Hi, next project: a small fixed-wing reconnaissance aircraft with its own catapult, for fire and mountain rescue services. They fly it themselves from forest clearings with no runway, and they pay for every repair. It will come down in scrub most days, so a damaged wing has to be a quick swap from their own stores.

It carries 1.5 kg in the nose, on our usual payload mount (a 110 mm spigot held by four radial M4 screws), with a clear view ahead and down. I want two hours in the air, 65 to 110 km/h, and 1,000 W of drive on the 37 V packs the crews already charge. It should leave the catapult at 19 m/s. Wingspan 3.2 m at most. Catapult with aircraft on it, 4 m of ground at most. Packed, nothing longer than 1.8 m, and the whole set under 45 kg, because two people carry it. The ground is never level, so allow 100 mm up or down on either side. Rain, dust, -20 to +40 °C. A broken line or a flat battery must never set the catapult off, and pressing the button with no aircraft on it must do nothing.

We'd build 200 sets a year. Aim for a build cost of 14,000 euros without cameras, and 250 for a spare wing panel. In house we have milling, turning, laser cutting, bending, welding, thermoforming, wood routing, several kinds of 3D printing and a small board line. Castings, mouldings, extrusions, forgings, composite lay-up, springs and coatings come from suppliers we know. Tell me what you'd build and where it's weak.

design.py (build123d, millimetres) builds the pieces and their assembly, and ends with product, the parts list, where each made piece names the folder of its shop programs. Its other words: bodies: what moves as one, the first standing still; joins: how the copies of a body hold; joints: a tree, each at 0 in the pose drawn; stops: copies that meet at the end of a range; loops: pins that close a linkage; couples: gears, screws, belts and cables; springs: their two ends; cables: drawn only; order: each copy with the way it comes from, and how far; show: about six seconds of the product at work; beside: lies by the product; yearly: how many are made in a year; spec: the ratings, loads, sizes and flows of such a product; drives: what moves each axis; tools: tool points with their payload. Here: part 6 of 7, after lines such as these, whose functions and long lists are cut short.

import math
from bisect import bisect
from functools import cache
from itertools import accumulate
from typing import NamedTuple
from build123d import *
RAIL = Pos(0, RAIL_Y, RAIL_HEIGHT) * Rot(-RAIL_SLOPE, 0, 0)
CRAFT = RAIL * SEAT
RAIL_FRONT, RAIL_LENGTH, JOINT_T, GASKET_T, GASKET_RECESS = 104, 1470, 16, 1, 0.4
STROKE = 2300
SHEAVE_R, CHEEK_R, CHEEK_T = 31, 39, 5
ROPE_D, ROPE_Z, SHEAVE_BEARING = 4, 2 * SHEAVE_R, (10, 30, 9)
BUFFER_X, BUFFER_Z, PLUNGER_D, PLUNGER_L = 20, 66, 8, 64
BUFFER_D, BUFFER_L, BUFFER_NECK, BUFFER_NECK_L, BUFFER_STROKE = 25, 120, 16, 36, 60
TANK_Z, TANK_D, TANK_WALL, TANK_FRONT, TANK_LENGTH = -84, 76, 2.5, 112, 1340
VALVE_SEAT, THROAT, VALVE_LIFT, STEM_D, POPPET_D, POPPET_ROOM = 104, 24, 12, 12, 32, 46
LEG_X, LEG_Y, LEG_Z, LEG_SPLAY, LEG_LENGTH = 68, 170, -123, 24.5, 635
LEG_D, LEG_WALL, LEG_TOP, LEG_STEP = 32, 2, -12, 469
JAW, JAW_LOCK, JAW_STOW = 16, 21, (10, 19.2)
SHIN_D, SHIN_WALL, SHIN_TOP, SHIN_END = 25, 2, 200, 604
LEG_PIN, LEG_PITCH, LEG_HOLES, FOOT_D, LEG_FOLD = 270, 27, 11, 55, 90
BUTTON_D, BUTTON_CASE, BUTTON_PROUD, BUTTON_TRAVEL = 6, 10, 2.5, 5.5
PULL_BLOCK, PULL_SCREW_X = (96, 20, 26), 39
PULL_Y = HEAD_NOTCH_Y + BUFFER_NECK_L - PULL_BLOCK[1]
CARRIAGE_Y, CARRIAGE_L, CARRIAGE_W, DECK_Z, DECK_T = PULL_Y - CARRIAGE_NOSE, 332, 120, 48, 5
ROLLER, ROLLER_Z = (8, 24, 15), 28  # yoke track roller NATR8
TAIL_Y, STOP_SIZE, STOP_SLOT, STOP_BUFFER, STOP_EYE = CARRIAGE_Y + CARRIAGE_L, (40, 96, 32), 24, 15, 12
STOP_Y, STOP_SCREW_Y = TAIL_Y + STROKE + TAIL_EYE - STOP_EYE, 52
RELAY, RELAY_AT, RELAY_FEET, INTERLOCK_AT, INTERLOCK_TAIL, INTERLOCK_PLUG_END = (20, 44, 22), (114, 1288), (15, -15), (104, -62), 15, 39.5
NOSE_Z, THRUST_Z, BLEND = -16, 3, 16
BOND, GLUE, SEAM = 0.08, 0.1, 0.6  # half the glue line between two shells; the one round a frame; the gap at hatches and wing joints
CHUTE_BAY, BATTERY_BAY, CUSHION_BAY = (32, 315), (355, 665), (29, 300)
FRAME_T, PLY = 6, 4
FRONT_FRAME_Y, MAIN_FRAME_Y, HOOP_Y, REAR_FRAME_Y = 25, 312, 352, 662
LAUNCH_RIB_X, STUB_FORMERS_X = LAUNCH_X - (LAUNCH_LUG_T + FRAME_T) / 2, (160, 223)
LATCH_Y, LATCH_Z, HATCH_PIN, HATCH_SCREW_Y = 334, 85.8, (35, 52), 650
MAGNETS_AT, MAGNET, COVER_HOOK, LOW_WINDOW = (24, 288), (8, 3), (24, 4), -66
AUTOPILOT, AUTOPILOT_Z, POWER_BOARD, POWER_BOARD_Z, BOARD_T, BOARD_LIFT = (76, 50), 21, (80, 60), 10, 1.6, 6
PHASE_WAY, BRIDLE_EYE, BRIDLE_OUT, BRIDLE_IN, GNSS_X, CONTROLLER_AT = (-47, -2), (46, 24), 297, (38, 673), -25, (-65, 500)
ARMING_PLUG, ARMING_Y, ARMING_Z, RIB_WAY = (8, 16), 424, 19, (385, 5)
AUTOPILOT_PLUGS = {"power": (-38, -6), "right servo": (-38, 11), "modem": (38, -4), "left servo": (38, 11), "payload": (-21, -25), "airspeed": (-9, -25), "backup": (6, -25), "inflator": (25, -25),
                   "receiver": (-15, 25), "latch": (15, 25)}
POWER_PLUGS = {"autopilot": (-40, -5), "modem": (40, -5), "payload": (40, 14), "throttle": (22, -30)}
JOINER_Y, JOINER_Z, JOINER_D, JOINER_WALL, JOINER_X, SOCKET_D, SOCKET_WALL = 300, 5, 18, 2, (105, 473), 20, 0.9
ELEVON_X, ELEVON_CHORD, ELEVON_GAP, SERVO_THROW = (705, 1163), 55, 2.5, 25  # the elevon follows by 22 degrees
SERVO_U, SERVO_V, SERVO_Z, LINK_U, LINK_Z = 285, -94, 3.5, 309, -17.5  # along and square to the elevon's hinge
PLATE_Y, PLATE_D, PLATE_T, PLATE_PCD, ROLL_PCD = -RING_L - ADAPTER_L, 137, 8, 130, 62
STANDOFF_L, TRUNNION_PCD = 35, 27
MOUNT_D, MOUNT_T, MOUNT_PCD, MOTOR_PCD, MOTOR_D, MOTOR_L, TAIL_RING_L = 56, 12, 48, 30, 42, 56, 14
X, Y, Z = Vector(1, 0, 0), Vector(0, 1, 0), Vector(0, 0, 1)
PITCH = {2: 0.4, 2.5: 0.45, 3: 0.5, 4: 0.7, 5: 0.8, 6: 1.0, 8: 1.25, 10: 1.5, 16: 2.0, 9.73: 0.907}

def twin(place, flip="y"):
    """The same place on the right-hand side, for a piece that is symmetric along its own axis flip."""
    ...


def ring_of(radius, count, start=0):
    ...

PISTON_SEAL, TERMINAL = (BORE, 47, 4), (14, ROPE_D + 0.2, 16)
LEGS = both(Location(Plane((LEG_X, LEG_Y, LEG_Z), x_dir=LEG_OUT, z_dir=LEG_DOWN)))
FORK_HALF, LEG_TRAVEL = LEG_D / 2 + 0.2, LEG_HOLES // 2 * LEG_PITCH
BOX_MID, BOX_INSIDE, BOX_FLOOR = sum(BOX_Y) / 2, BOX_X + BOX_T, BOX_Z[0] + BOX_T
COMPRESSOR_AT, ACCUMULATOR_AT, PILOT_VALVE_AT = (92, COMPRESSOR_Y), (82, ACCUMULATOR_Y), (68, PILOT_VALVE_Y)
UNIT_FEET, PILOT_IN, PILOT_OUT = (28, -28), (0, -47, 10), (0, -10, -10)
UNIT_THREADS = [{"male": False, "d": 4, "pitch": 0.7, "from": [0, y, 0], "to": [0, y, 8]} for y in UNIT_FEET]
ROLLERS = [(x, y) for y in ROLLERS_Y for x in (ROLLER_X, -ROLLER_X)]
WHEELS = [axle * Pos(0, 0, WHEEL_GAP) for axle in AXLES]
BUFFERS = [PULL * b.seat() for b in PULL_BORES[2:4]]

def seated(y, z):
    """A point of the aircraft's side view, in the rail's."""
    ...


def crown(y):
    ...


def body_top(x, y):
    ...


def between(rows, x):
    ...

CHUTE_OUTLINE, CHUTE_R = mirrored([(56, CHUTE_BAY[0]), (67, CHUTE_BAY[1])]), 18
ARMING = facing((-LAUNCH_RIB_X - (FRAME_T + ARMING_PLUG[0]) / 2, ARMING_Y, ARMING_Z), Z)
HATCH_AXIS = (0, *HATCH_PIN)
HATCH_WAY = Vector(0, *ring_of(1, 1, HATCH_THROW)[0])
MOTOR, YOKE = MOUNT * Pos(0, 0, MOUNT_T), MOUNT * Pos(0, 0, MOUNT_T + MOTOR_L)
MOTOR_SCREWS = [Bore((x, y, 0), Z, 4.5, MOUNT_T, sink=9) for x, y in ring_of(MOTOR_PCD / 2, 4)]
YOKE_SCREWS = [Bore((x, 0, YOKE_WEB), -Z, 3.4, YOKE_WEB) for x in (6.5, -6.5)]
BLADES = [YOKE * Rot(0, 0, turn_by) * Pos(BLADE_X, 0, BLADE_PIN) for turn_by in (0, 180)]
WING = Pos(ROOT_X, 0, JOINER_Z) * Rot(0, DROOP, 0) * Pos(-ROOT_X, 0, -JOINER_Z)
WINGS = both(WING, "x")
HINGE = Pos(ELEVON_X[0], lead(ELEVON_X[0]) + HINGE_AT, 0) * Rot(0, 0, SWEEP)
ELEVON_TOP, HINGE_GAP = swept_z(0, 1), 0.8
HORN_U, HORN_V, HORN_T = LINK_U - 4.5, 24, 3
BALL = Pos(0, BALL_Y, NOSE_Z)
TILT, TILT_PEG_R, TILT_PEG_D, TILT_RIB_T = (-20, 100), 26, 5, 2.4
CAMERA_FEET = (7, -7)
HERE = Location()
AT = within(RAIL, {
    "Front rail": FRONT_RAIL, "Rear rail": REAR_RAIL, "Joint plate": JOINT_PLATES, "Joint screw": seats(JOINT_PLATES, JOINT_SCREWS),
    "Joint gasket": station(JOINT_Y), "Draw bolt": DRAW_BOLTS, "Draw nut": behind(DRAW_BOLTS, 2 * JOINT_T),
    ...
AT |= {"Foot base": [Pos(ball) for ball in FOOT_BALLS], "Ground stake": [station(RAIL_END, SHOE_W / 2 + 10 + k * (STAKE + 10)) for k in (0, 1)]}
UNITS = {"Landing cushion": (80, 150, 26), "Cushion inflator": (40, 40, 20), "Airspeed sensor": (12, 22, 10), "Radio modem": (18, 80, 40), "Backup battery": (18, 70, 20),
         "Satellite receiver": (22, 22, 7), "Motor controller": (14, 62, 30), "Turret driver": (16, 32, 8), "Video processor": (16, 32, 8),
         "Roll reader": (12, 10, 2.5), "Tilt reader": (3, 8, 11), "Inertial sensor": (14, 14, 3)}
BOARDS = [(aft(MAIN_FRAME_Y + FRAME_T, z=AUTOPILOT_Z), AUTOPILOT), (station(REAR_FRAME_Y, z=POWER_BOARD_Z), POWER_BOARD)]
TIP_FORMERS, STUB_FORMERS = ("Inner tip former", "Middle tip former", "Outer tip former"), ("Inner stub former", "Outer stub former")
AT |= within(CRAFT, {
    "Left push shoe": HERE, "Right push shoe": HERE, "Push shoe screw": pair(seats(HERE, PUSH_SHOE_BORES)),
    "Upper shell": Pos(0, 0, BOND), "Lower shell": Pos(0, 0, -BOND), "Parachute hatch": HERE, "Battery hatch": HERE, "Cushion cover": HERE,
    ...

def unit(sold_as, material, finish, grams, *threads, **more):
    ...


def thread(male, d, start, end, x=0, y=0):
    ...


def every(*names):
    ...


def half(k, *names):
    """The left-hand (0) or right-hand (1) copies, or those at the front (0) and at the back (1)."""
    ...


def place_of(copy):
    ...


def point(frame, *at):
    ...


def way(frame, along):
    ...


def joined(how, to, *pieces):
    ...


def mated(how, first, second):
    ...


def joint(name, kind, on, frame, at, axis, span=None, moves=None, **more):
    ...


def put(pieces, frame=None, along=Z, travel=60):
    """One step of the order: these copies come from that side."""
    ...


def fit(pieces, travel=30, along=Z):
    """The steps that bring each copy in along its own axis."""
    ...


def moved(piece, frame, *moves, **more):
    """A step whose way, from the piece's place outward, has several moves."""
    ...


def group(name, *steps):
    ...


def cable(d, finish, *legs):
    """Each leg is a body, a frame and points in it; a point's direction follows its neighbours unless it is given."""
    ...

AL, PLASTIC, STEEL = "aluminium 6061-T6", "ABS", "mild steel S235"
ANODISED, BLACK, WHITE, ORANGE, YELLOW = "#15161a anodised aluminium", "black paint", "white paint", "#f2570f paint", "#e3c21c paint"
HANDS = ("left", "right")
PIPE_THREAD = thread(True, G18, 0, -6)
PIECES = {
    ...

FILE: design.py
    "Straight fitting": unit("push-in fitting G1/8 for 6 mm tube, 16 bar", "brass C360", "nickel", 13, PIPE_THREAD),
    "Grommet": unit("rubber grommet 6.4 x 10 for 1.5 mm sheet", "rubber", "black rubber", 0.6), "Pitot tube": unit("pitot tube 6 x 76 with rain head", "brass C360", "brass", 22),
    **{name: unit(f"nylon cable bush 8 x 6 x {length}", "PA6", "white plastic", 0.3) for name, length in (("Motor bush", MOUNT_T + 1), ("Turret bush", 11))},
    "Cap stud": unit("push-in rubber stud 3 x 3, head 5.6", "rubber", "#3c3f44 rubber", 0.1), "Pipe union": unit("push-in union for 6 mm tube, 16 bar", "PA6", "black plastic", 5),
    "Foot stud": unit("swivel foot M10 x 22, base 55, 350 kg", STEEL, "zinc steel", 42, thread(True, 10, SHIN_END + 4 - LEG_LENGTH, SHIN_END - 18 - LEG_LENGTH)),
    "Foot base": unit("swivel foot M10 x 22, base 55, 350 kg", "PA6-GF30", "black plastic", 24),
    "Compressor": unit("piston compressor 12 V 120 W, 12 bar, with check valve and relief valve", "aluminium A380", "aluminium", 780, *UNIT_THREADS),
    "Accumulator": unit("LiFePO4 battery 12.8 V 6 Ah with protection board, thermistor and 15 A fuse", PLASTIC, "black plastic", 750, *UNIT_THREADS),
    "Pilot valve": unit("solenoid valve 3/2 normally closed, 12 V 3 W, 12 bar, push-in ports, check valve in the inlet", "aluminium A380", "aluminium", 130, *UNIT_THREADS),
    "Gauge case": unit("pressure gauge 40 mm, 0 to 16 bar, G1/8 at the back", STEEL, "chrome", 66, PIPE_THREAD),
    "Gauge dial": unit("pressure gauge 40 mm, 0 to 16 bar, G1/8 at the back", "acrylic", "#e9efc9 plastic", 6),
    "Pressure controller": unit("digital pressure controller 12 V with start key, relay 15 A, plug-in terminals, snap-in", PLASTIC, "#24282c plastic", 45),
    "Pressure sensor": unit("pressure transducer G1/8, 0 to 16 bar, with lead and plug", "stainless steel 304", "stainless steel", 16, PIPE_THREAD),
    "Main switch": unit("rocker switch 12 V 20 A, snap-in 22 x 30", "PA6", "black plastic", 14),
    "Fire socket": unit("four-pole panel socket M12 for the launch button and the charger, 12 V 5 A", "brass C360", "nickel", 9, {"male": True, "d": 12, "pitch": 1, "from": [0, 0, 0], "to": [0, 0, -14]}),
    "Socket nut": unit("panel nut M12 x 1", "brass C360", "nickel", 2, {"male": False, "d": 12, "pitch": 1, "from": [0, 0, 0], "to": [0, 0, 3]}),
    "Reed switch": unit("reed switch, normally open, pulls in at 2 mT, 30 V 0.5 A, sealed case 32 x 15 x 7, with lead", AL, ANODISED, 9),
    "Interlock magnet": unit("neodymium disc magnet N42 15 x 8", "NdFeB", "nickel", 10.6),
    "Lead clip": unit("cushioned stainless cable clamp for a 4 mm lead, 12 wide, hole 5.3", "stainless steel 304", "stainless steel", 4.4),
    "Fire relay": unit("sealed two-pole relay 12 V 5 A, coil 0.5 W with freewheel diode, with leads", "PBT-GF30", "black plastic", 30, *[thread(False, 4, 0, 8, 0, y) for y in RELAY_FEET]),
    "Interlock socket": unit("four-pole sensor panel socket M8 with flying leads, 30 V 3 A", "brass C360", "nickel", 6,
                             {"male": True, "d": 10, "pitch": 0.75, "from": [0, 0, 0], "to": [0, 0, -12]}, {"male": False, "d": 8, "pitch": 1, "from": [0, 0, 3], "to": [0, 0, -4]}),
    "Interlock nut": unit("panel nut M10 x 0.75", "brass C360", "nickel", 1, {"male": False, "d": 10, "pitch": 0.75, "from": [0, 0, 0], "to": [0, 0, 2.5]}),
    "Interlock plug": unit("four-pole sensor plug M8, moulded onto its lead, 30 V 3 A", "PA6", "black plastic", 6, {"male": True, "d": 8, "pitch": 1, "from": [0, 0, 3], "to": [0, 0, -3.5]}),
    "Thumb screw": unit("knurled thumb screw M3 x 12", "brass C360", "brass", 3, thread(True, 3, 0, -12)),
    "Latch servo case": unit("micro servo 23 x 12, coreless, steel gears, 6 V, 0.5 N m", AL, "black paint", 19),
    "Latch servo spline": unit("micro servo 23 x 12, coreless, steel gears, 6 V, 0.5 N m", STEEL, "steel", 1, thread(False, 2, 13.8, 8)),
    "Latch arm": unit("offset servo arm 34 mm for a 25-tooth spline", AL, "#e3c21c anodised aluminium", 3),
    "Root socket": unit("three-pole blind-mate servo socket, 5 A", "PA6", "black plastic", 2), "Root plug": unit("three-pole blind-mate servo plug, 5 A", "PA6", "black plastic", 2),
    "Antenna": unit("sleeve dipole antenna 2.4 GHz, 20 x 89", PLASTIC, "black plastic", 22),
    "Battery pack": unit("lithium-ion pack 10S 37 V 10 Ah with protection board, thermistor and XT60 plug", PLASTIC, "#4fd02a plastic", 1750),
    "Battery strap": unit("hook-and-loop strap 20 x 400", "fabric", "black fabric", 9, flexible=True),
    "Parachute": unit("packed parachute 5 m2 with pilot chute, hatch lanyard and bridle", "fabric", "#f2570f fabric", 420),
    "Landing cushion": unit("landing cushion 20 l, 540 long, rolled to unfold aft under the packs", "fabric", "grey fabric", 130), "Cushion inflator": unit("high-speed radial blower 5 V 10 W, 5 kPa, with flap valve", PLASTIC, "black plastic", 45),
    "Airspeed sensor": unit("differential pressure sensor, I2C, 3.3 V", PLASTIC, "black plastic", 5), "Radio modem": unit("video and command modem 2.4 GHz, 12 V 8 W", AL, "aluminium", 95),
    "Backup battery": unit("NiMH pack 4.8 V 0.8 Ah with switch and 4 A resettable fuse", PLASTIC, "blue plastic", 48),
    "Satellite receiver": unit("GNSS receiver with patch antenna and compass, 3.3 V", PLASTIC, "beige plastic", 14),
    "Motor controller": unit("brushless speed controller 12S 40 A with brake", AL, "aluminium", 55),
    **{f"Payload {part}": unit(f"eight-pole blind-mate {part} with floating contacts, 7.5 A", "PA6", "black plastic", 5) for part in ("plug", "socket")},
    **{name: unit("flanged blind nut M3 x 5.5 for plywood", STEEL, "zinc steel", 0.7, thread(False, 3, -5.5, 0.8)) for name in ("Board nut", "Launch lug nut")}, "Board spacer": unit("nylon spacer 6 x 3.2 x 6", "PA6", "white plastic", 0.1),
    "Motor stator": unit("brushless outrunner motor 42 x 56, 37 V 1000 W, vented, two ball bearings", STEEL, "aluminium", 170, *[thread(False, 4, 0, 6, *b.at[:2]) for b in MOTOR_SCREWS]),
    "Motor bell": unit("brushless outrunner motor 42 x 56, 37 V 1000 W, vented, two ball bearings", STEEL, "blackened steel", 110, *[thread(False, 3, MOTOR_L, MOTOR_L - 6, b.at[0]) for b in YOKE_SCREWS]),

    "Blade": unit("folding propeller blade 17 x 10 pusher, 8 mm root", "PA6-GF30", "black plastic", 15),
    "Fold band": unit("silicone band 13 x 1.5 x 1.5, stretched by 40%", "silicone", "black rubber", 0.1),
    **{f"{end} hatch pad": unit("self-adhesive loop pad 25 x 50 for a beacon", "fabric", "#22242c fabric", 0.5, flexible=True) for end in ("Front", "Rear")},
    "Arming socket": unit("XT60 socket, 60 A", "PA6", "#e3c21c plastic", 3.5), "Arming plug": unit("XT60 anti-spark loop plug, 60 A", "PA6", "red plastic", 5),
    "Hinge tape": unit("aramid hinge tape 20 x 0.3", "fabric", "white fabric", 3, flexible=True),
    "Wing servo case": unit("wing servo 10 mm, metal gears, magnetic encoder, 6 V, 0.9 N m", AL, "red paint", 26),
    "Wing servo crank": unit("wing servo 10 mm, metal gears, magnetic encoder, 6 V, 0.9 N m", AL, "aluminium", 3,
                             {"male": False, "d": 2, "pitch": 0.4, "from": [HORN_U - SERVO_U + HORN_T / 2, 0, LINK_Z - SERVO_Z], "to": [HORN_U - SERVO_U - HORN_T / 2, 0, LINK_Z - SERVO_Z]}),
    "Link ball": unit("ball link M2", "brass C360", "brass", 0.5),
    "Link socket": unit("ball link M2", "PA6", "black plastic", 0.3, {"male": False, "d": 2, "pitch": 0.4, "from": [15, 0, 0], "to": [7, 0, 0]}),
    "Roll bearing inner": unit("sealed ball bearing 6806-2RS, 30 x 42 x 7", "bearing steel 100Cr6", "steel", 10), "Roll bearing outer": unit("sealed ball bearing 6806-2RS, 30 x 42 x 7", "bearing steel 100Cr6", "steel", 14),
    "Circlip": unit("snap ring for shafts SW 30 x 1.5", "spring steel", "blackened steel", 3, flexible=True),
    "Housing ring": unit("snap ring for bores SB 42 x 1.5", "spring steel", "blackened steel", 3, flexible=True),
    "Roll stator": unit("frameless torque motor 50 x 8, bore 26, 0.25 N m, 12 V", STEEL, "copper", 84), "Roll rotor": unit("frameless torque motor 50 x 8, bore 26, 0.25 N m, 12 V", STEEL, "steel", 32),
    "Tilt stator": unit("frameless torque motor 40 x 8, bore 17, 0.1 N m, 12 V", STEEL, "copper", 61), "Tilt rotor": unit("frameless torque motor 40 x 8, bore 17, 0.1 N m, 12 V", STEEL, "steel", 22),
    "Roll magnet": unit("encoder ring magnet 34 x 26 x 3", STEEL, "blackened steel", 5), "Tilt magnet": unit("encoder ring magnet 24 x 17 x 2.5", STEEL, "blackened steel", 3),
    "Roll reader": unit("magnetic encoder read head 12 x 10, 5 V", "FR4", "green plastic", 1), "Tilt reader": unit("magnetic encoder read head 8 x 11, 5 V", "FR4", "green plastic", 1),
    "Standoff": unit(f"male-female hexagon standoff M3 x {STANDOFF_L} + 10", AL, "aluminium", 2.5, thread(True, 3, 0, -10), thread(False, 3, STANDOFF_L, STANDOFF_L - 7)),
    "Slip ring body": unit("capsule slip ring 12.5 mm, 18 ways, 2 A", PLASTIC, "black plastic", 11), "Slip ring rotor": unit("capsule slip ring 12.5 mm, 18 ways, 2 A", PLASTIC, "black plastic", 2),
    "Turret driver": unit("two-axis brushless gimbal controller, 37 V supply, 2 x 3 A, with sensor supply", "FR4", "green plastic", 9), "Video processor": unit("two-channel video encoder, 12 V 3 W", "FR4", "green plastic", 12),
    "Zoom camera": unit("block camera, 10 x zoom, 12 V 3 W", AL, "black plastic", 115, *[thread(False, 2, 0, 5, x) for x in CAMERA_FEET]),
    "Thermal camera": unit("thermal camera core 640 x 512 with 14 mm lens, 5 V 1 W", AL, "black plastic", 48, *[thread(False, 2, 0, 5, x) for x in CAMERA_FEET]),
    "Inertial sensor": unit("six-axis inertial sensor module, 5 V", "FR4", "green plastic", 2),
    "Zoom window": unit("coated glass window 32 x 2", "glass", "clear", 4), "Thermal window": unit("germanium window 19 x 2", "glass", "#3a3550 plastic", 3)}

BODIES = {
    "frame": ["Front rail-1"],
    "carriage": every("Carriage plate", "Slipper", "Slipper screw", "Roller inner", "Roller spacer", "Roller bolt", "Roller nut", "Pull block", "Pull block screw", "Front buffer", "Cross bar", "Cross bar screw", "Cradle plate", "Cradle screw",
                      "Front shoe", "Front shoe screw", "Left push shoe", "Right push shoe", "Push shoe screw",
                      "Wheel block", "Wheel block screw", "Tail block", "Tail block screw", "Wheel spacer", "Wheel inner", "Wheel screw") + ["Rope terminal-1"],
    **{f"roller {k + 1}": [copy] for k, copy in enumerate(every("Roller outer"))}, **{f"wheel {k + 1}": [copy] for k, copy in enumerate(every("Wheel outer"))}, "safety pin": every("Safety pin"),
    "sheave": every("Sheave", "Sheave bearing outer"), "piston": [*every("Piston", "Piston O-ring", "Piston ring"), "Rope terminal-2"], "poppet": every("Poppet", "Poppet seal", "Pilot piston", "Poppet ring", "Poppet screw"),
    **{f"plunger {k + 1}": [copy] for k, copy in enumerate(every("Buffer plunger"))},
    **{name: pieces for k, hand in enumerate(HANDS) for name, pieces in {
        f"{hand} leg": [*half(k, "Upper leg", "Leg plug"), half(k, "Leg bush")[2]], f"{hand} leg button": half(k, "Leg button"),
        f"{hand} lower leg": [*half(k, "Lower leg", "Button case", "Foot plug", "Foot stud", "Foot base"), *half(k, "Leg bush")[:2]]}.items()},
    **{f"{hand} leg lock": half(k, "Leg lock") for k, hand in enumerate(HANDS)},
    "hatch": every("Parachute hatch"), "arming plug": every("Arming plug"), "latch": every("Latch servo spline", "Latch arm", "Latch screw"),
    "propeller": every("Motor bell", "Blade yoke", "Yoke screw", "Blade pin", "Blade nut", "Fold band"), "blade 1": ["Blade-1"], "blade 2": ["Blade-2"],
    **{name: pieces for k, hand in enumerate(HANDS) for name, pieces in {
        f"{hand} servo": [*half(k, "Wing servo crank", "Crank screw"), half(k, "Link ball")[0]], f"{hand} pushrod": half(k, "Pushrod", "Link socket"),
        f"{hand} elevon": [f"{hand.title()} elevon-1", *half(k, "Elevon horn", "Horn screw", "Link screw", "Link nut"), half(k, "Link ball")[1]]}.items()},
    "turret roll": every("Roll shaft", "Roll bearing inner", "Circlip", "Roll rotor", "Roll magnet", "Slip ring rotor", "Fork cup", "Fork cheek", "Fork cheek screw", "Fork screw", "Fork insert",
                         "Idle trunnion", "Motor trunnion", "Trunnion screw", "Tilt bearing inner", "Tilt rotor", "Tilt magnet", "Turret bush"),
    "turret tilt": every("Ball front", "Ball back", "Ball screw", "Tilt housing", "Tilt bearing outer", "Tilt stator", "Tilt reader", "Camera plate", "Camera plate screw", "Camera screw",
                         "Zoom camera", "Thermal camera", "Inertial sensor", "Zoom window", "Thermal window"),
    "lens cap": every("Lens cap", "Cap stud")}
BODIES["aircraft"] = [copy for copy in every(*list(AT)[list(AT).index("Upper shell"):]) if not any(copy in body for body in BODIES.values())]

# Screws in metal that have no lock nut and stay in (all but those of leg locks, wing locks, payload and hatch) are set with threadlocker, which no join here states
JOINS = [
    ["Rope gland-1", "Head block-1", "press"], *joined("glue", "Pilot link-1", *every("Link plug")), ["Poppet seal-1", "Poppet-1", "glue"], ["Piston ring-1", "Piston-1", "snap"],
    ["Poppet bumper-1", "Valve body-1", "glue"], ["Joint gasket-1", "Joint plate-1", "glue"],
    *joined("clamp", "Receiver-1", *every("Receiver clamp", "Box clamp")), *mated("glue", every("Leg plug"), every("Upper leg")), *mated("glue", every("Button case"), every("Lower leg")),
    *[join for k in (0, 1) for join in mated("glue", half(k, "Leg bush"), half(k, "Lower leg", "Lower leg", "Upper leg"))],
    *joined("weld", "Receiver-1", *every("Receiver end")), *joined("press", "Sheave-1", *every("Sheave bearing outer")),
    *joined("press", "Pilot pipe-1", "Straight fitting-1", "Pipe union-1"), *mated("glue", every("Foot plug"), every("Lower leg")),
    *joined("snap", "Box cover-1", "Pressure controller-1", "Main switch-1"), *joined("snap", "Box back-1", *every("Grommet")), *mated("glue", every("Joint dowel"), every("Joint plate")),
    *joined("glue", "Lower shell-1", *every("Upper shell", "Front frame", "Main frame", "Hoop frame", "Rear frame", "Launch rib", *STUB_FORMERS, "Stub edge strip",
                                            "Left stub rib", "Right stub rib", "Pitot holder", "Seam strip", "Tail ring", "Nose ring", "Inlet cheek")), *joined("glue", "Air inlet-1", *every("Inlet cheek")),
    *joined("glue", "Upper shell-1", *every("Front frame", "Main frame", "Hoop frame", "Rear frame", "Launch rib", *STUB_FORMERS, "Left stub rib", "Right stub rib", "Seam strip", "Tail ring", "Nose ring",
                                            "Left antenna fairing", "Right antenna fairing", "Parachute sill", "Battery sill")),
    *joined("glue", "Battery hatch-1", *every("Front hatch pad", "Rear hatch pad")), ["Arming socket-1", "Launch rib-2", "glue"], ["Hatch spring-1", "Hatch hinge-1", "glue"],
    *mated("glue", every("Stub edge strip"), every("Outer stub former")), *joined("glue", "Spar socket-1", *every("Launch rib", *STUB_FORMERS, "Left stub rib", "Right stub rib")), ["Satellite receiver-1", "Latch shelf-1", "glue"],
    *joined("glue", "Battery tray-1", *every("Hoop frame", "Rear frame", "Longeron", "Battery stop", "Radio modem", "Backup battery", "Motor controller")), *joined("tie", "Battery tray-1", *every("Battery strap")),
    *joined("glue", "Parachute floor-1", *every("Front frame", "Main frame", "Floor magnet", "Landing cushion", "Cushion inflator", "Airspeed sensor")), ["Parachute-1", "Parachute floor-1", "rests"],
    *joined("glue", "Main frame-1", *half(0, "Board nut")), *joined("glue", "Rear frame-1", *half(1, "Board nut"), "Interlock magnet-1"),
    *joined("glue", "Cushion cover-1", *every("Cover magnet")), *mated("magnet", every("Cover magnet"), every("Floor magnet")),
    *joined("glue", "Front frame-1", "Hatch hinge-1", "Payload plug-1"), ["Hatch pin-1", "Hatch hinge-1", "glue"], ["Hatch bracket-1", "Rear frame-1", "glue"],
    ["Hatch insert-1", "Hatch bracket-1", "press"], ["Pitot tube-1", "Pitot holder-1", "glue"], *joined("press", "Tail ring-1", *every("Tail insert")),
    *[join for k, hand in enumerate(("Left", "Right")) for join in (
        *joined("press", f"{hand} stub rib-1", *half(k, "Stub insert", "Pin lock insert")), *joined("glue", f"{hand} stub rib-1", *half(k, "Root socket")),
        *joined("glue", *half(k, "Launch rib", "Launch lug", "Front lug", "Launch lug nut")), *mated("glue", half(k, "Launch pin"), half(k, "Launch lug", "Front lug")),
        *joined("glue", f"{hand} antenna fairing-1", *half(k, "Antenna")), *joined("press", f"{hand} root rib-1", *half(k, "Root insert")),
        *joined("glue", f"{hand} root rib-1", f"{hand} root box-1", *half(k, "Wing joiner", "Incidence pin", "Root plug")),
        *joined("glue", f"{hand} root box-1", *half(k, "Wing joiner", "Wing spar", "Joiner rib")), *mated("glue", half(k, "Wing joiner"), half(k, "Joiner rib")),
        *[join for skin in ("upper", "lower") for join in joined("glue", f"{hand} {skin} skin-1", f"{hand} root rib-1", f"{hand} root box-1", f"{hand} tip rib-1",
                                                                   *half(k, "Wing spar", "Rear spar", "Wing rib", "Nose rib", "Joiner rib", "Root former", *TIP_FORMERS, "Nose strip", "Tip edge strip"))],
        *joined("glue", *half(k, "Wing spar", "Spar cap", "Wing rib", "Nose rib", "Joiner rib", *TIP_FORMERS[:2])), *joined("glue", *half(k, "Tip edge strip", *TIP_FORMERS)),
        *mated("glue", half(k, "Spar cap"), [f"{hand} {skin} skin-1" for skin in ("upper", "lower")]),
        *joined("glue", f"{hand} upper skin-1", f"{hand} lower skin-1", *half(k, "Hinge tape")), *joined("glue", f"{hand} elevon-1", *half(k, "Hinge tape")))],
    *joined("press", "Payload adapter-1", *every("Adapter insert", "Key pin")), *joined("press", "Roll housing-1", *every("Roll bearing outer")), ["Roll stator-1", "Roll housing-1", "glue"],
    *joined("glue", "Roll shaft-1", *every("Roll rotor", "Roll magnet", "Slip ring rotor")), *joined("glue", "Turret deck-1", *every("Roll reader", "Turret driver", "Video processor", "Payload socket")),
    *joined("press", "Fork cup-1", *every("Fork insert")), ["Tilt bearing outer-1", "Tilt housing-1", "press"], ["Tilt stator-1", "Tilt housing-1", "glue"],
    ["Tilt rotor-1", "Motor trunnion-1", "glue"], ["Tilt magnet-1", "Idle trunnion-1", "glue"], *mated("press", every("Tilt bearing inner"), ["Motor trunnion-1", "Idle trunnion-1"]),
    *joined("glue", "Ball back-1", "Tilt housing-1", "Tilt bearing outer-2"), *joined("glue", "Ball front-1", "Zoom window-1", "Thermal window-1"),
    *joined("glue", "Motor mount-1", *every("Motor bush")), *mated("glue", every("Turret bush"), ["Idle trunnion-1", "Motor trunnion-1", "Roll shaft-1"]),
    *joined("glue", "Camera plate-1", "Tilt reader-1", "Inertial sensor-1"), *joined("snap", "Lens cap-1", *every("Cap stud"))]

FLIGHT, HATCH_OFF, PIN_OUT, UNSCREWED = 1200, 200, 70, 48 * 360
SURFACES = [(hand, WING * HINGE if k == 0 else twin(WING * HINGE, "x"), 1 - 2 * k) for k, hand in enumerate(HANDS)]
# For transport the rail swings open on its fold bolt and is parted once the two draw bolts are out, and the wings pull off; both are listed as they are used, rigid
JOINTS = [
    joint("launch", "slide", "frame", RAIL, (0, CARRIAGE_Y, ROPE_Z), -Y, (-STROKE, 0), "carriage"),
    joint("piston", "slide", "frame", RAIL, (0, RAIL_FRONT + STROKE, 0), Y, (-STROKE, 0)),
    joint("sheave", "hinge", "frame", RAIL, (0, 0, SHEAVE_R), X),
    *[joint(f"roller {k + 1}", "hinge", "carriage", RAIL, (x, y, ROLLER_Z), Z) for k, (x, y) in enumerate(ROLLERS)],
    *[joint(f"wheel {k + 1}", "hinge", "carriage", RAIL * wheel, (0, 0, 0), Z) for k, wheel in enumerate(WHEELS)],
    joint("safety pin", "slide", "frame", RAIL, (0, STOP_Y + STOP_EYE, ROPE_Z), X, (0, PIN_OUT), loose=True),
    joint("poppet", "slide", "frame", RAIL, (0, VALVE_SEAT, TANK_Z), Y, (0, VALVE_LIFT)),
    *[joint(f"{hand} leg lock", "screw", "frame", RAIL * leg, (0, 0, JAW_LOCK), X, (0, UNSCREWED), pitch=PITCH[6], comes_out=True) for hand, leg in zip(HANDS, LEGS)],
    *[joint(f"{hand} leg", "hinge", "frame", RAIL * leg, (0, 0, 0), X * (1 - 2 * k), (0, LEG_FOLD), after={f"{hand} leg lock": UNSCREWED}, lifted=True, holds_by="hand")
      for k, (hand, leg) in enumerate(zip(HANDS, LEGS))],
    *[part for k, (hand, leg) in enumerate(zip(HANDS, LEGS)) for part in (
        joint(f"{hand} lower leg", "slide", f"{hand} leg", RAIL * leg, (0, 0, LEG_STEP), Z, (-LEG_TRAVEL, LEG_TRAVEL), after={f"{hand} leg button": BUTTON_TRAVEL}, lifted=True, holds_by=half(k, "Leg button", "Upper leg")),
        joint(f"{hand} leg button", "slide", f"{hand} lower leg", RAIL * leg, (0, 0, LEG_PIN), -X, (0, BUTTON_TRAVEL), holds_by=half(k, "Button case", "Leg button")))],
    *[joint(f"plunger {k + 1}", "slide", "carriage", RAIL * buffer, (0, 0, 0), Z, (0, BUFFER_STROKE), holds_by=half(k, "Front buffer", "Buffer plunger")) for k, buffer in enumerate(BUFFERS)],
    joint("flight", "slide", "carriage", RAIL, (0, *seated(JOINER_Y, 0)), -Y, (0, FLIGHT), "aircraft", comes_out=True),
    joint("lens cap", "slide", "aircraft", CRAFT, (0, PLATE_Y, NOSE_Z), -Y, (0, 200), loose=True),
    joint("turret roll", "hinge", "aircraft", CRAFT * BALL, (0, 0, 0), Y),
    joint("turret tilt", "hinge", "turret roll", CRAFT * BALL, (0, 0, 0), X, TILT),
    joint("propeller", "hinge", "aircraft", CRAFT * YOKE, (0, 0, 0), Z),
    *[joint(f"blade {k + 1}", "hinge", "propeller", CRAFT * blade, (0, 0, 0), Y, (0, 90), holds_by="load") for k, blade in enumerate(BLADES)],
    joint("latch", "hinge", "aircraft", CRAFT, (0, LATCH_Y, LATCH_Z), Z, (0, 90)),
    joint("hatch", "slide", "aircraft", CRAFT, HATCH_AXIS, HATCH_WAY, (0, HATCH_OFF), after={"latch": 90}, holds_by=["Latch arm-1", "Parachute hatch-1"], comes_out=True),
    joint("arming plug", "slide", "aircraft", CRAFT * ARMING, (0, 0, 0), Z, (0, 90), comes_out=True),
    *[part for k, (hand, hinge, sign) in enumerate(SURFACES) for part in (
        joint(f"{hand} servo", "hinge", "aircraft", CRAFT * hinge, (sign * LINK_U, SERVO_V, SERVO_Z), X, (-SERVO_THROW, SERVO_THROW)),
        joint(f"{hand} pushrod", "hinge", f"{hand} servo", CRAFT * hinge, (sign * LINK_U, SERVO_V, LINK_Z), X, (-30, 30)),
        joint(f"{hand} elevon", "hinge", "aircraft", CRAFT * hinge, (sign * LINK_U, 0, ELEVON_TOP), X, (-SERVO_THROW, SERVO_THROW), flexes=half(k, "Hinge tape")[0]))]]


def leg_steps(k):
    leg, (upper, lower, plug, stud, base) = RAIL * LEGS[k], half(k, "Upper leg", "Lower leg", "Foot plug", "Foot stud", "Foot base")
    bushes = half(k, "Leg bush")
    return [group(f"{HANDS[k]} lower leg", put(lower), put(bushes[1], leg, -Z, 120), put(bushes[0], leg, -Z, 25), *fit(half(k, "Button case", "Leg button"), 30)),
            group(f"{HANDS[k]} leg", put(f"@{HANDS[k]} lower leg"), moved(upper, leg, -Z * 280, aside={half(k, "Leg button")[0]: way(leg, -X * BUTTON_TRAVEL)}),
                  put(half(k, "Leg plug"), leg, -Z, 50), *fit(half(k, "Pivot sleeve"), 35), put(bushes[2], leg, Z, 160), put(plug, leg, Z, 30), put([stud, base], leg, Z, 30)),
            put(f"@{HANDS[k]} leg", leg, X, 30), *fit(half(k, "Leg pivot", "Leg lock"), 60)]


def wing_steps(k):
    hand, wing, out = HANDS[k].title(), CRAFT * WINGS[k], X * (1 - 2 * k)
    hinge, balls, sockets, screws = CRAFT * SURFACES[k][1], half(k, "Link ball"), half(k, "Link socket"), half(k, "Crank screw", "Link screw")
    return [group(f"{hand} root", put(f"{hand} root rib-1"), *fit(half(k, "Root insert")), put(half(k, "Incidence pin", "Root plug"), CRAFT, -out, 30), put(f"{hand} root box-1", wing, out, 10)),
            group(f"{hand} elevon", put(f"{hand} elevon-1"), put(half(k, "Elevon horn"), hinge, -Z, 20), *fit(half(k, "Horn screw"))),
            group(f"{hand} link", put(half(k, "Pushrod")), put([balls[0], sockets[0]], hinge, -Y, 20), put([balls[1], sockets[1]], hinge, Y, 20)),
            group(f"{hand} spar", put(half(k, "Wing spar")), *[put(cap, wing, up, 10) for cap, up in zip(half(k, "Spar cap"), (Z, -Z))], put(half(k, "Nose rib", "Joiner rib"), wing, -Y, 20),
                  put(half(k, "Wing rib"), wing, Y, 20), put(half(k, *TIP_FORMERS[:2]), wing, Z, 30), put(f"@{hand} root", wing, -Y, 160), put(half(k, "Wing joiner"), CRAFT, -out, 190)),
            group(f"{hand} wing", put(f"{hand} upper skin-1"), put(half(k, "Servo pad"), wing, -Z, 40), *fit(half(k, "Servo pad screw")),
                  put([f"{hand} tip rib-1", *half(k, "Nose strip", "Root former", TIP_FORMERS[2])], wing, -Z), put(f"@{hand} spar", wing, -Z), put(half(k, "Rear spar", "Tip edge strip"), wing, -Z),
                  put(f"{hand} lower skin-1", wing, -Z), put(half(k, "Tip fin"), wing, out, 20), *fit(half(k, "Fin screw")),
                  put(half(k, "Wing servo case", "Wing servo crank"), wing, -Z, 40), put(half(k, "Servo cover"), wing, -Z, 30), *fit(half(k, "Servo screw")),
                  put(f"@{hand} elevon", wing, Y, 70), put(half(k, "Hinge tape"), wing, Z, 20), put(f"@{hand} link", hinge, out, 12), *fit(screws, 14), *fit(half(k, "Link nut"), 6))]


def wheel_steps(k):
    return [*fit([f"Wheel spacer-{k}"]), *fit([f"Wheel inner-{k}", f"Wheel outer-{k}"]), *fit([f"Wheel screw-{k}"])]


def board_steps(k, board):
    return [*fit(half(k, "Board nut"), 10), *fit(half(k, "Board spacer"), 10), *fit([board]), *fit(half(k, "Board screw"))]


def rail_end(k):
    return [*fit(half(k, "Joint plate"), 30, -Z), *fit(half(k, "Joint screw", "Joint dowel")), put(half(k, "Fold lug")[0], place_of(half(k, "Fold lug")[0]), Z, 30),
            put(half(k, "Fold lug")[1], place_of(half(k, "Fold lug")[1]), -Z, 30), *fit(half(k, "Lug screw"))]


ORDER = [
    put("Front rail-1"), put("Head block-1", RAIL, -Y), *fit(every("Head screw", "Neck screw"), 75), put("Rope gland-1", RAIL, -Y, 30), *fit(every("Anvil screw"), 35), *fit(every("Anvil nut"), 15),
    put("Rope keeper-1", RAIL, Z, 20), *fit(every("Keeper screw", "Bleed silencer")),
    put(every("Sheave cheek"), RAIL, -Y), *fit(every("Cheek bolt"), 50), *fit(every("Cheek nut")),
    group("sheave", put("Sheave-1"), *[put(half(k, "Sheave bearing inner", "Sheave bearing outer"), RAIL, -X, 30) for k in (0, 1)], put("Sheave spacer-1", RAIL, X, 10), put("Sheave spacer-2", RAIL, -X, 10)),
    put("@sheave", RAIL, -Y, 90), *fit(every("Sheave axle"), 55), *fit(every("Axle nut")),
    group("poppet", put("Poppet-1"), put("Poppet seal-1", RAIL, -Y, 70)), group("pilot piston", put("Pilot piston-1"), put("Poppet ring-1", RAIL, -Y, 15)),
    group("valve cap", put("Valve cap-1"), put("Valve cap ring-1", RAIL, Y, 20)),
    group("valve", put("Valve body-1"), put("Receiver ring-1", RAIL, Y, 30), put("@poppet", RAIL, Y, 130), put("Poppet bumper-1", RAIL, -Y, 65), put("Poppet spring-1", RAIL, -Y, 65),
          put("@pilot piston", RAIL, -Y, 50), *fit(every("Poppet screw"), 45), put("@valve cap", RAIL, -Y, 20)),
    group("receiver cap", put("Receiver cap-1"), put("Receiver ring-2", RAIL, -Y, 30), *fit(every("Safety valve", "Elbow fitting"))),
    group("bipod head", put("Front leg plate-1"), put("Rear leg plate-1", RAIL, Y, 10), *fit(every("Leg plate screw"))),
    group("receiver", put("Receiver-1"), *fit(every("Receiver end"), 10, -Z), put("@bipod head", RAIL, -Y, 90), put("Receiver clamp-1", RAIL, Y, 1020), put("Box clamp-1", RAIL, Y, 530), put("Box clamp-2", RAIL, Y, 140),
          put("@valve", RAIL, -Y, 40), put("@receiver cap", RAIL, Y, 40)),
    put("Port ring-1", RAIL, -Z, 10), put("@receiver", RAIL, -Z, 70), *fit(every("Valve screw"), 85), *fit(every("Keel screw"), 45), *fit(every("Collar screw")),
    group("pilot bar", put("Pilot bar-1"), *fit(["Straight fitting-1"])), put("@pilot bar", RAIL, -Z, 30), *fit(every("Pilot bar screw"), 40), put("Pilot pipe-1", RAIL, Y, 1240), put("Pipe union-1", RAIL, Y, 25),
    group("pilot link", put("Pilot link-1"), *fit(every("Link plug"), 10)), *fit(every("Sealing ring")[::2], 10), put("@pilot link", RAIL, -Y, 10), *fit(every("Sealing ring")[1::2], 10), *fit(every("Cap banjo", "Bar banjo")),
    *leg_steps(0), *leg_steps(1),
    group("air block", put("Air block-1"), *fit(every("Straight fitting")[1:]), *fit(every("Pressure sensor"))),
    group("box", put("Box back-1"), put(every("Grommet"), RAIL, -Z, 10), *fit(every("Earth screw", "Earth nut")), moved("Pilot valve-1", RAIL, Z * 12, X * 90), put("@air block", RAIL, X, 90), put(every("Compressor", "Accumulator", "Fire relay"), RAIL, X, 90), *fit(every("Unit screw", "Relay screw, thread lock")),
          put(every("Gauge case", "Gauge dial"), RAIL, Z, 45)),
    group("cover", put("Box cover-1"), put(every("Pressure controller", "Main switch", "Fire socket"), RAIL, X, 30), put("Socket nut-1", RAIL, -X, 20), *fit(every("Interlock socket", "Interlock nut"))),
    put("@box", RAIL, X, 40), *fit(every("Box screw")[:2]), put("@cover", RAIL, X, 90), *fit(every("Box screw")[2:]),
    *[group(f"wheel block {k}", put(f"Wheel block-{k}"), *wheel_steps(k)) for k in (1, 2)], group("tail block", put("Tail block-1"), *wheel_steps(3), *wheel_steps(4)),
    group("carriage", put("Carriage plate-1"), put(every("Slipper", "Roller spacer"), RAIL, -Z, 20), *fit(every("Slipper screw")),
          *[put([inner, outer], RAIL, -Z, 20) for inner, outer in zip(every("Roller inner"), every("Roller outer"))], *fit(every("Roller bolt"), 35), *fit(every("Roller nut")),
          put("Pull block-1", RAIL, Z, 30), *fit(every("Pull block screw")), *[put(half(k, "Front buffer", "Buffer plunger"), RAIL, Y, BUFFER_NECK_L + PLUNGER_L + 5) for k in (0, 1)],
          put(every("Cross bar"), RAIL, Z, 30), *fit(every("Cross bar screw")), put("@wheel block 1", RAIL, -Z, 20), put("@wheel block 2", RAIL, -Z, 20), *fit(every("Wheel block screw"), 40),
          put("@tail block", RAIL, Y, 20), *fit(every("Tail block screw"), 40), put("Cradle plate-1", RAIL, X, 20), put("Cradle plate-2", RAIL, -X, 20), *fit(every("Cradle screw")),
          put(["Front shoe-1", "Left push shoe-1"], RAIL, X, 30), put(["Front shoe-2", "Right push shoe-1"], RAIL, -X, 30), *fit(every("Front shoe screw", "Push shoe screw")), *fit(["Rope terminal-1"])),
    put("@carriage", RAIL, Y, RAIL_LENGTH), *rail_end(0), put("Fold spacer-1", RAIL, -Z, 30), put("Joint gasket-1", RAIL, Y, 20),
    group("piston", put("Piston-1"), put("Piston O-ring-1", RAIL, -Y, 20), put("Piston ring-1", RAIL, -Y, 20), *fit(["Rope terminal-2"])),
    group("rear half", put("Rear rail-1"), *rail_end(1), put("@piston", RAIL, Y, 520), put("Ground shoe-1", RAIL, Y, 20), *fit(every("Ground shoe screw")),
          put("Rear stop-1", RAIL, Z, 20), *fit(every("Stop screw"), 45), *fit(every("Rear buffer")),
          *fit(["Reed switch-1"]), *fit(["Reed switch-2"]), *fit(every("Reed screw")), put(every("Lead clip"), RAIL, -Z, 20), *fit(every("Clip screw, thread lock"))),
    put("@rear half", RAIL, Y, 40), *fit(every("Fold bolt"), 80), *fit(every("Fold nut")), *[moved(f"Draw bolt-{k + 1}", RAIL, -Y * 50, X * (60 - 120 * k)) for k in (0, 1)], *fit(every("Draw nut")),
    *fit(every("Interlock plug")),

    *[group(f"{hand} stub rib", put(f"{hand} stub rib-1"), *fit(half(k, "Stub insert", "Pin lock insert")), *fit(half(k, "Root socket"), 20, -Z)) for k, hand in enumerate(("Left", "Right"))],
    *[group(f"launch rib {k + 1}", put(half(k, "Launch rib")), *fit(half(k, "Launch lug nut"), 10)) for k in (0, 1)],
    group("spar", put("Spar socket-1"), put("@launch rib 1", CRAFT, X, 220), put("@launch rib 2", CRAFT, -X, 220), put("Arming socket-1", CRAFT, -X, 20),
          *[put(half(k, name), CRAFT, X * (1 - 2 * k), 160) for name in STUB_FORMERS for k in (0, 1)],
          put("@Left stub rib", CRAFT, X, 30), put("@Right stub rib", CRAFT, -X, 30), put(every("Stub edge strip"), CRAFT, -Y, 20)),
    group("air inlet", put("Air inlet-1"), put("Inlet cheek-1", CRAFT, X, 10), put("Inlet cheek-2", CRAFT, -X, 10)),
    group("front frame", put("Front frame-1"), put("Hatch hinge-1", CRAFT, Y, 20)),
    group("latch shelf", put("Latch shelf-1"), put(every("Latch servo case", "Latch servo spline"), CRAFT, Z, 30), *fit(every("Latch servo screw")), put("Satellite receiver-1", CRAFT, Z, 20)),
    group("main frame", put("Main frame-1"), *board_steps(0, "Autopilot board-1"), put("@latch shelf", CRAFT, Y, 30), *fit(every("Shelf screw"))),
    group("rear frame", put("Rear frame-1"), *board_steps(1, "Power board-1"), put("Hatch bracket-1", CRAFT, -Y, 20), *fit(every("Hatch insert", "Interlock magnet"))),
    group("floor", put("Parachute floor-1"), put(every("Floor magnet", "Airspeed sensor"), CRAFT, Z, 20), put(every("Landing cushion", "Cushion inflator"), CRAFT, -Z, 20)),
    group("tray", put("Battery tray-1"), put(every("Longeron", "Battery stop", "Radio modem", "Backup battery", "Motor controller"), CRAFT, Z, 20)),
    group("upper shell", put("Upper shell-1"), put(every("Parachute sill", "Battery sill"), CRAFT, -Z, 100)),
    group("battery hatch", put("Battery hatch-1"), put(every("Front hatch pad", "Rear hatch pad"), CRAFT, Z, 20)),
    group("tail ring", put("Tail ring-1"), *fit(every("Tail insert"))), group("pitot", put("Pitot holder-1"), put("Pitot tube-1", CRAFT, -Y, 50)),
    group("cushion cover", put("Cushion cover-1"), *fit(every("Cover magnet", "Tether screw"))),
    group("motor", put("Motor mount-1"), *fit(every("Motor bush")), put(every("Motor stator", "Motor bell"), CRAFT, Y, 20), *fit(every("Motor screw"))),
    group("yoke", put("Blade yoke-1"), put(every("Blade"), CRAFT, Y, 20), *fit(every("Blade pin")), *fit(every("Blade nut")), {"put": every("Fold band"), "in_place": "wound"}),
    *wing_steps(0), *wing_steps(1),
    group("cameras", put("Camera plate-1"), put(every("Zoom camera", "Thermal camera", "Tilt reader"), CRAFT, -Y, 20), *fit(every("Camera screw")), put("Inertial sensor-1", CRAFT, Y, 10)),
    group("tilt motor", put("Tilt housing-1"), put(half(0, "Tilt bearing inner", "Tilt bearing outer"), CRAFT, X, 30), put("Motor trunnion-1", CRAFT, -X, 30), *fit(["Turret bush-2"]),
          put(every("Tilt stator", "Tilt rotor"), CRAFT, X, 25)),
    group("idle end", put("Idle trunnion-1"), *fit(["Turret bush-1"]), put(half(1, "Tilt bearing inner", "Tilt bearing outer"), CRAFT, -X, 20), put("Tilt magnet-1", CRAFT, -X, 10)),
    group("ball front", put("Ball front-1"), put(every("Zoom window", "Thermal window"), CRAFT, -Y, 10)),
    group("fork cup", put("Fork cup-1"), *fit(every("Fork insert"))),
    group("turret head", put("Ball back-1"), put("@cameras", CRAFT, -Y, 40), *fit(every("Camera plate screw")), put("@tilt motor", CRAFT, -Y, 40), put("@idle end", CRAFT, -Y, 40),
          put("@ball front", CRAFT, -Y, 60), *fit(every("Ball screw"), 50), put("Fork cheek-1", CRAFT, X, 30), put("Fork cheek-2", CRAFT, -X, 30), *fit(every("Trunnion screw")),
          put("@fork cup", CRAFT, Y, 45), *fit(every("Fork cheek screw")), put("Roll shaft-1", CRAFT, Y, 20), *fit(every("Fork screw")), *fit(["Turret bush-3"], 55)),
    group("turret deck", put("Turret deck-1"), put(every("Slip ring body", "Slip ring rotor"), CRAFT, Y, 50), *fit(every("Slip ring screw")),
          put(every("Turret driver", "Video processor", "Payload socket"), CRAFT, Y, 15), put("Roll reader-1", CRAFT, -Y, 10)),
    group("adapter", put("Payload adapter-1"), *fit(every("Adapter insert", "Key pin"))),
    group("turret", put("Turret plate-1"), put("Roll housing-1", CRAFT, Y, 20), *[put(half(k, "Roll bearing inner", "Roll bearing outer"), CRAFT, Y, 45) for k in (0, 1)],
          put("Housing ring-1", CRAFT, Y, 30), *fit(every("Standoff")), put("@turret head", CRAFT, -Y, 50), put("Circlip-1", CRAFT, Y, 35), put(every("Roll stator", "Roll rotor"), CRAFT, Y, 30), put("Roll magnet-1", CRAFT, Y, 15),
          put("@turret deck", CRAFT, Y, 45), *fit(every("Turret deck screw")), put("@adapter", CRAFT, Y, 60), *fit(every("Adapter screw"))),
    group("lens cap", put("Lens cap-1"), *fit(every("Cap stud"), 10)),
    group("aircraft", put("Lower shell-1"), put("@air inlet", CRAFT, Z, 90), put("@floor", CRAFT, Z, 90), put("@tray", CRAFT, Z, 90),
          put("@spar", CRAFT, Z, 50), put(every("Launch lug", "Front lug"), CRAFT, -Z, 40), *fit(every("Launch lug screw"), 20), *fit(every("Launch pin")),
          *[put(f"@{name} frame", CRAFT, Z, 160) for name in ("front", "main", "rear")], put("Hoop frame-1", CRAFT, Z, 160),
          put("@tail ring", CRAFT, Z, 40), put(every("Seam strip"), CRAFT, Z, 20), put("Nose ring-1", CRAFT, Z, 90), put("Payload plug-1", CRAFT, -Y, 60), put("@pitot", CRAFT, Z, 30), put("@upper shell", CRAFT, Z, 100),
          put(every("Left antenna fairing", "Right antenna fairing"), CRAFT, Y, 50), *fit(every("Antenna")),
          moved("@cushion cover", CRAFT, Vector(0, 5, -0.5), -Z * 70, turn={"at": point(CRAFT, 0, FRONT_FRAME_Y + FRAME_T, LOW_WINDOW), "axis": way(CRAFT, -X), "angle": 1.2}),
          put("@motor", CRAFT, Y, 20), *fit(every("Mount screw"), 80), put("Tail cone-1", CRAFT, Y, 80), *fit(every("Cone screw")), put("@yoke", CRAFT, Y, 20), *fit(every("Yoke screw")),
          *[put(copy, CRAFT, Z, 130) for copy in every("Battery pack")], {"put": every("Battery strap"), "in_place": "tied"},
          moved("@battery hatch", CRAFT, Vector(0, 12, 3), Z * 60, turn={"at": point(CRAFT, 0, BATTERY_BAY[0], crown(BATTERY_BAY[0])), "axis": way(CRAFT, X), "angle": 14}), *fit(every("Thumb screw")),
          put("Parachute-1", CRAFT, Z, 130), *fit(every("Hatch pin", "Hatch spring"), 50), put("Parachute hatch-1", CRAFT, HATCH_WAY, HATCH_OFF),
          *fit(every("Latch arm")), *fit(every("Latch screw")), *fit(every("Arming plug")),
          put("@turret", CRAFT, -Y, 40), *fit(every("Payload screw")), put("@lens cap", CRAFT, -Y, 170),
          put("@Left wing", CRAFT, X, 210), put("@Right wing", CRAFT, -X, 210), *fit(every("Pin lock screw")), put(every("Left wing lock", "Right wing lock"), CRAFT, Z, 20), *fit(every("Lock screw"))),
    put("@aircraft", RAIL, -Y, FLIGHT), *fit(every("Safety pin"), PIN_OUT), put(every("Ground stake"), HERE)]

# Air: compressor -> air block with gauge and sensor -> receiver with safety valve; air block -> pilot valve -> pilot pipe -> pilot bar -> pilot link -> pilot piston. No hose goes to the cover.
# Launcher, 12.8 V 10 A: accumulator (fused) -> main switch -> pressure controller -> compressor; main switch -> fire socket (hand button) -> first contact of the second fire relay -> first contact of the first -> pilot valve;
#   the socket's other two poles charge the accumulator. The controller fills the receiver once for each press of its start key.
#   Interlock, 40 mA for each relay: hand button -> interlock socket and plug -> its own reed switch -> back by another core -> its coil -> minus. Its second contact bridges that switch.
#   The feeds of both switches are joined at the interlock socket's leads. Taken from between the relays, one of them would let two shorted cores draw the first relay and feed the valve back through its second contact.
#   The lead has four cores; the upper reed switch's two run on past the lower one.
# Aircraft, 37 V 28 A: two packs -> a 30 A fuse each on the power board -> shunt -> arming plug -> motor controller -> three phases of the motor.
#   The arming plug, on the right stub, goes in last before the shot and comes out first after the landing.
#   37 V 3.6 A for the avionics: a diode from each pack, ahead of those fuses, and a 5 A fuse. It feeds both converters and, by the payload plug, the turret driver
#   (2 A at its motors' peak), which gives 5 V to both encoders, the inertial sensor and the thermal camera.
#   12 V 3 A from the power board: modem, video processor and zoom camera, 1.3 A in all.
#   6 V 5 A from the power board, or 4.8 V from the backup battery, through 8.5 A plugs and ideal diodes: two elevon servos (1.8 A each at stall), latch servo (1.2 A),
#   the autopilot's two regulators and, once the servos rest under the canopy, the cushion inflator (2 A). Without the packs the autopilot lands by itself.
#   Both boards are varnished against damp, which no step here states
#   3.3 V on the autopilot: processor, inertial unit and barometer; a second 3.3 V for the satellite receiver and the airspeed sensor.
#   The autopilot holds the throttle at zero until launch; the emergency command cuts it, brakes the propeller and turns the latch.
HOSE, RED, LEAD, SIGNAL = "black plastic", "red rubber", "black rubber", "grey plastic"
PLUG_LIFT = BOARD_LIFT + BOARD_T + 2.2

def plug(name, plugs=AUTOPILOT_PLUGS, board=BOARDS[0], inward=False):
    """Where a cable leaves, or enters, a plug at a board's edge."""
    (x, z), (frame, size) = plugs[name], board
    out = Vector(way(frame, X * math.copysign(1, x) if abs(x) == size[0] / 2 else -Y * math.copysign(1, z)))
    return *(Vector(point(frame, x, -z, PLUG_LIFT)) - out * 2), -out if inward else out


def power_plug(name):
    return plug(name, POWER_PLUGS, BOARDS[1])


def power_pad(x, z):
    return *point(BOARDS[1][0], x, -z, BOARD_LIFT + BOARD_T), -Y


def rear_bridle(s):
    """A flat tape that leaves the parachute bay by the hatch's seam, lies on the shell beside the battery hatch under tear-off tape, and is tied to the back of the rear frame."""
    def on_top(x, y, lift):
        return s * x, y, body_top(x, y) + lift
    seam = between([(y, x) for x, y in CHUTE_OUTLINE[:2]], BRIDLE_OUT)[1] - SEAM / 2
    return ((s * 45, 274, 30, X * s), (s * 62, BRIDLE_OUT - 4, 38), (*on_top(seam, BRIDLE_OUT, -3), Z), (*on_top(seam, BRIDLE_OUT, 1.5), Z), on_top(67, BRIDLE_OUT + 12, 2.2),
            *[on_top(x, y, 1.8) for x, y in ((71, 345), (73, 386), (73, 445), (73, 505), (67, 550), (61, 595), (55, 635), (52, 660), (47, 671))],
            (*on_top(*BRIDLE_IN, 1), -Z), (*on_top(*BRIDLE_IN, -6), -Z), (s * BRIDLE_EYE[0], REAR_FRAME_Y + FRAME_T, BRIDLE_EYE[1], -Y))


def to_arming(z):
    """Through the right launch rib and back to the arming socket."""
    return (-86, 402, z), (-LAUNCH_RIB_X, RIB_WAY[0] + 3, z - 2, -X), (-114, 401, z, Y), (ARMING.position.X, ARMING_Y - ARMING_PLUG[1] / 2, z, Y)


def three_cores(d, across, *legs):
    """A servo's or motor's three leads, side by side."""
    return [cable(d, finish, *[(body, frame * Pos(across * d * k), *points) for body, frame, *points in legs]) for k, finish in ((-1, LEAD), (0, RED), (1, "white plastic"))]


def through_fork(s):
    """From the slip ring, along one cheek of the fork, into its trunnion."""
    return ("turret roll", CRAFT * BALL, (s * 1.3, 81.9, 0, -Y), (s * 1.3, 72, 0, -Y), (s * 10, 67.2, 0, X * s), (s * 26, 67.7, 0, X * s), (s * 35, 61, 0), (s * 52.5, 22, 0, -Y), (s * 53.5, 7, 0, -Y),
            (s * 46, 0, 0, X * -s), (s * 31, 0, 0, X * -s))


CONTROLLER_X, CONTROLLER_END = CONTROLLER_AT[0], CONTROLLER_AT[1] + UNITS["Motor controller"][1] / 2
RECEIVER_END = TANK_FRONT + TANK_LENGTH + 22
INLET, OUTLET = (tuple(Vector(*PILOT_VALVE_AT, BOX_FLOOR) + Vector(port)) for port in (PILOT_IN, PILOT_OUT))
RELAY_SIDE, RELAY_FRONT, RELAY_TOP = RELAY_AT[0] - RELAY[0] / 2, RELAY_AT[1] - RELAY[1] / 2, BOX_FLOOR + RELAY[2]
CABLES = [
    cable(ROPE_D, "grey fabric", ("carriage", RAIL, (0, PULL_Y + PULL_BLOCK[1] + TERMINAL[2], ROPE_Z)),
          ("frame", RAIL, (0, 0, ROPE_Z, -Y), *[(0, y, SHEAVE_R + z) for y, z in ring_of(SHEAVE_R, 8)[3:6]], (0, 0, 0, Y), (0, RAIL_FRONT - 10, 0)), ("piston", RAIL, (0, RAIL_FRONT + STROKE + 25 + TERMINAL[2], 0))),
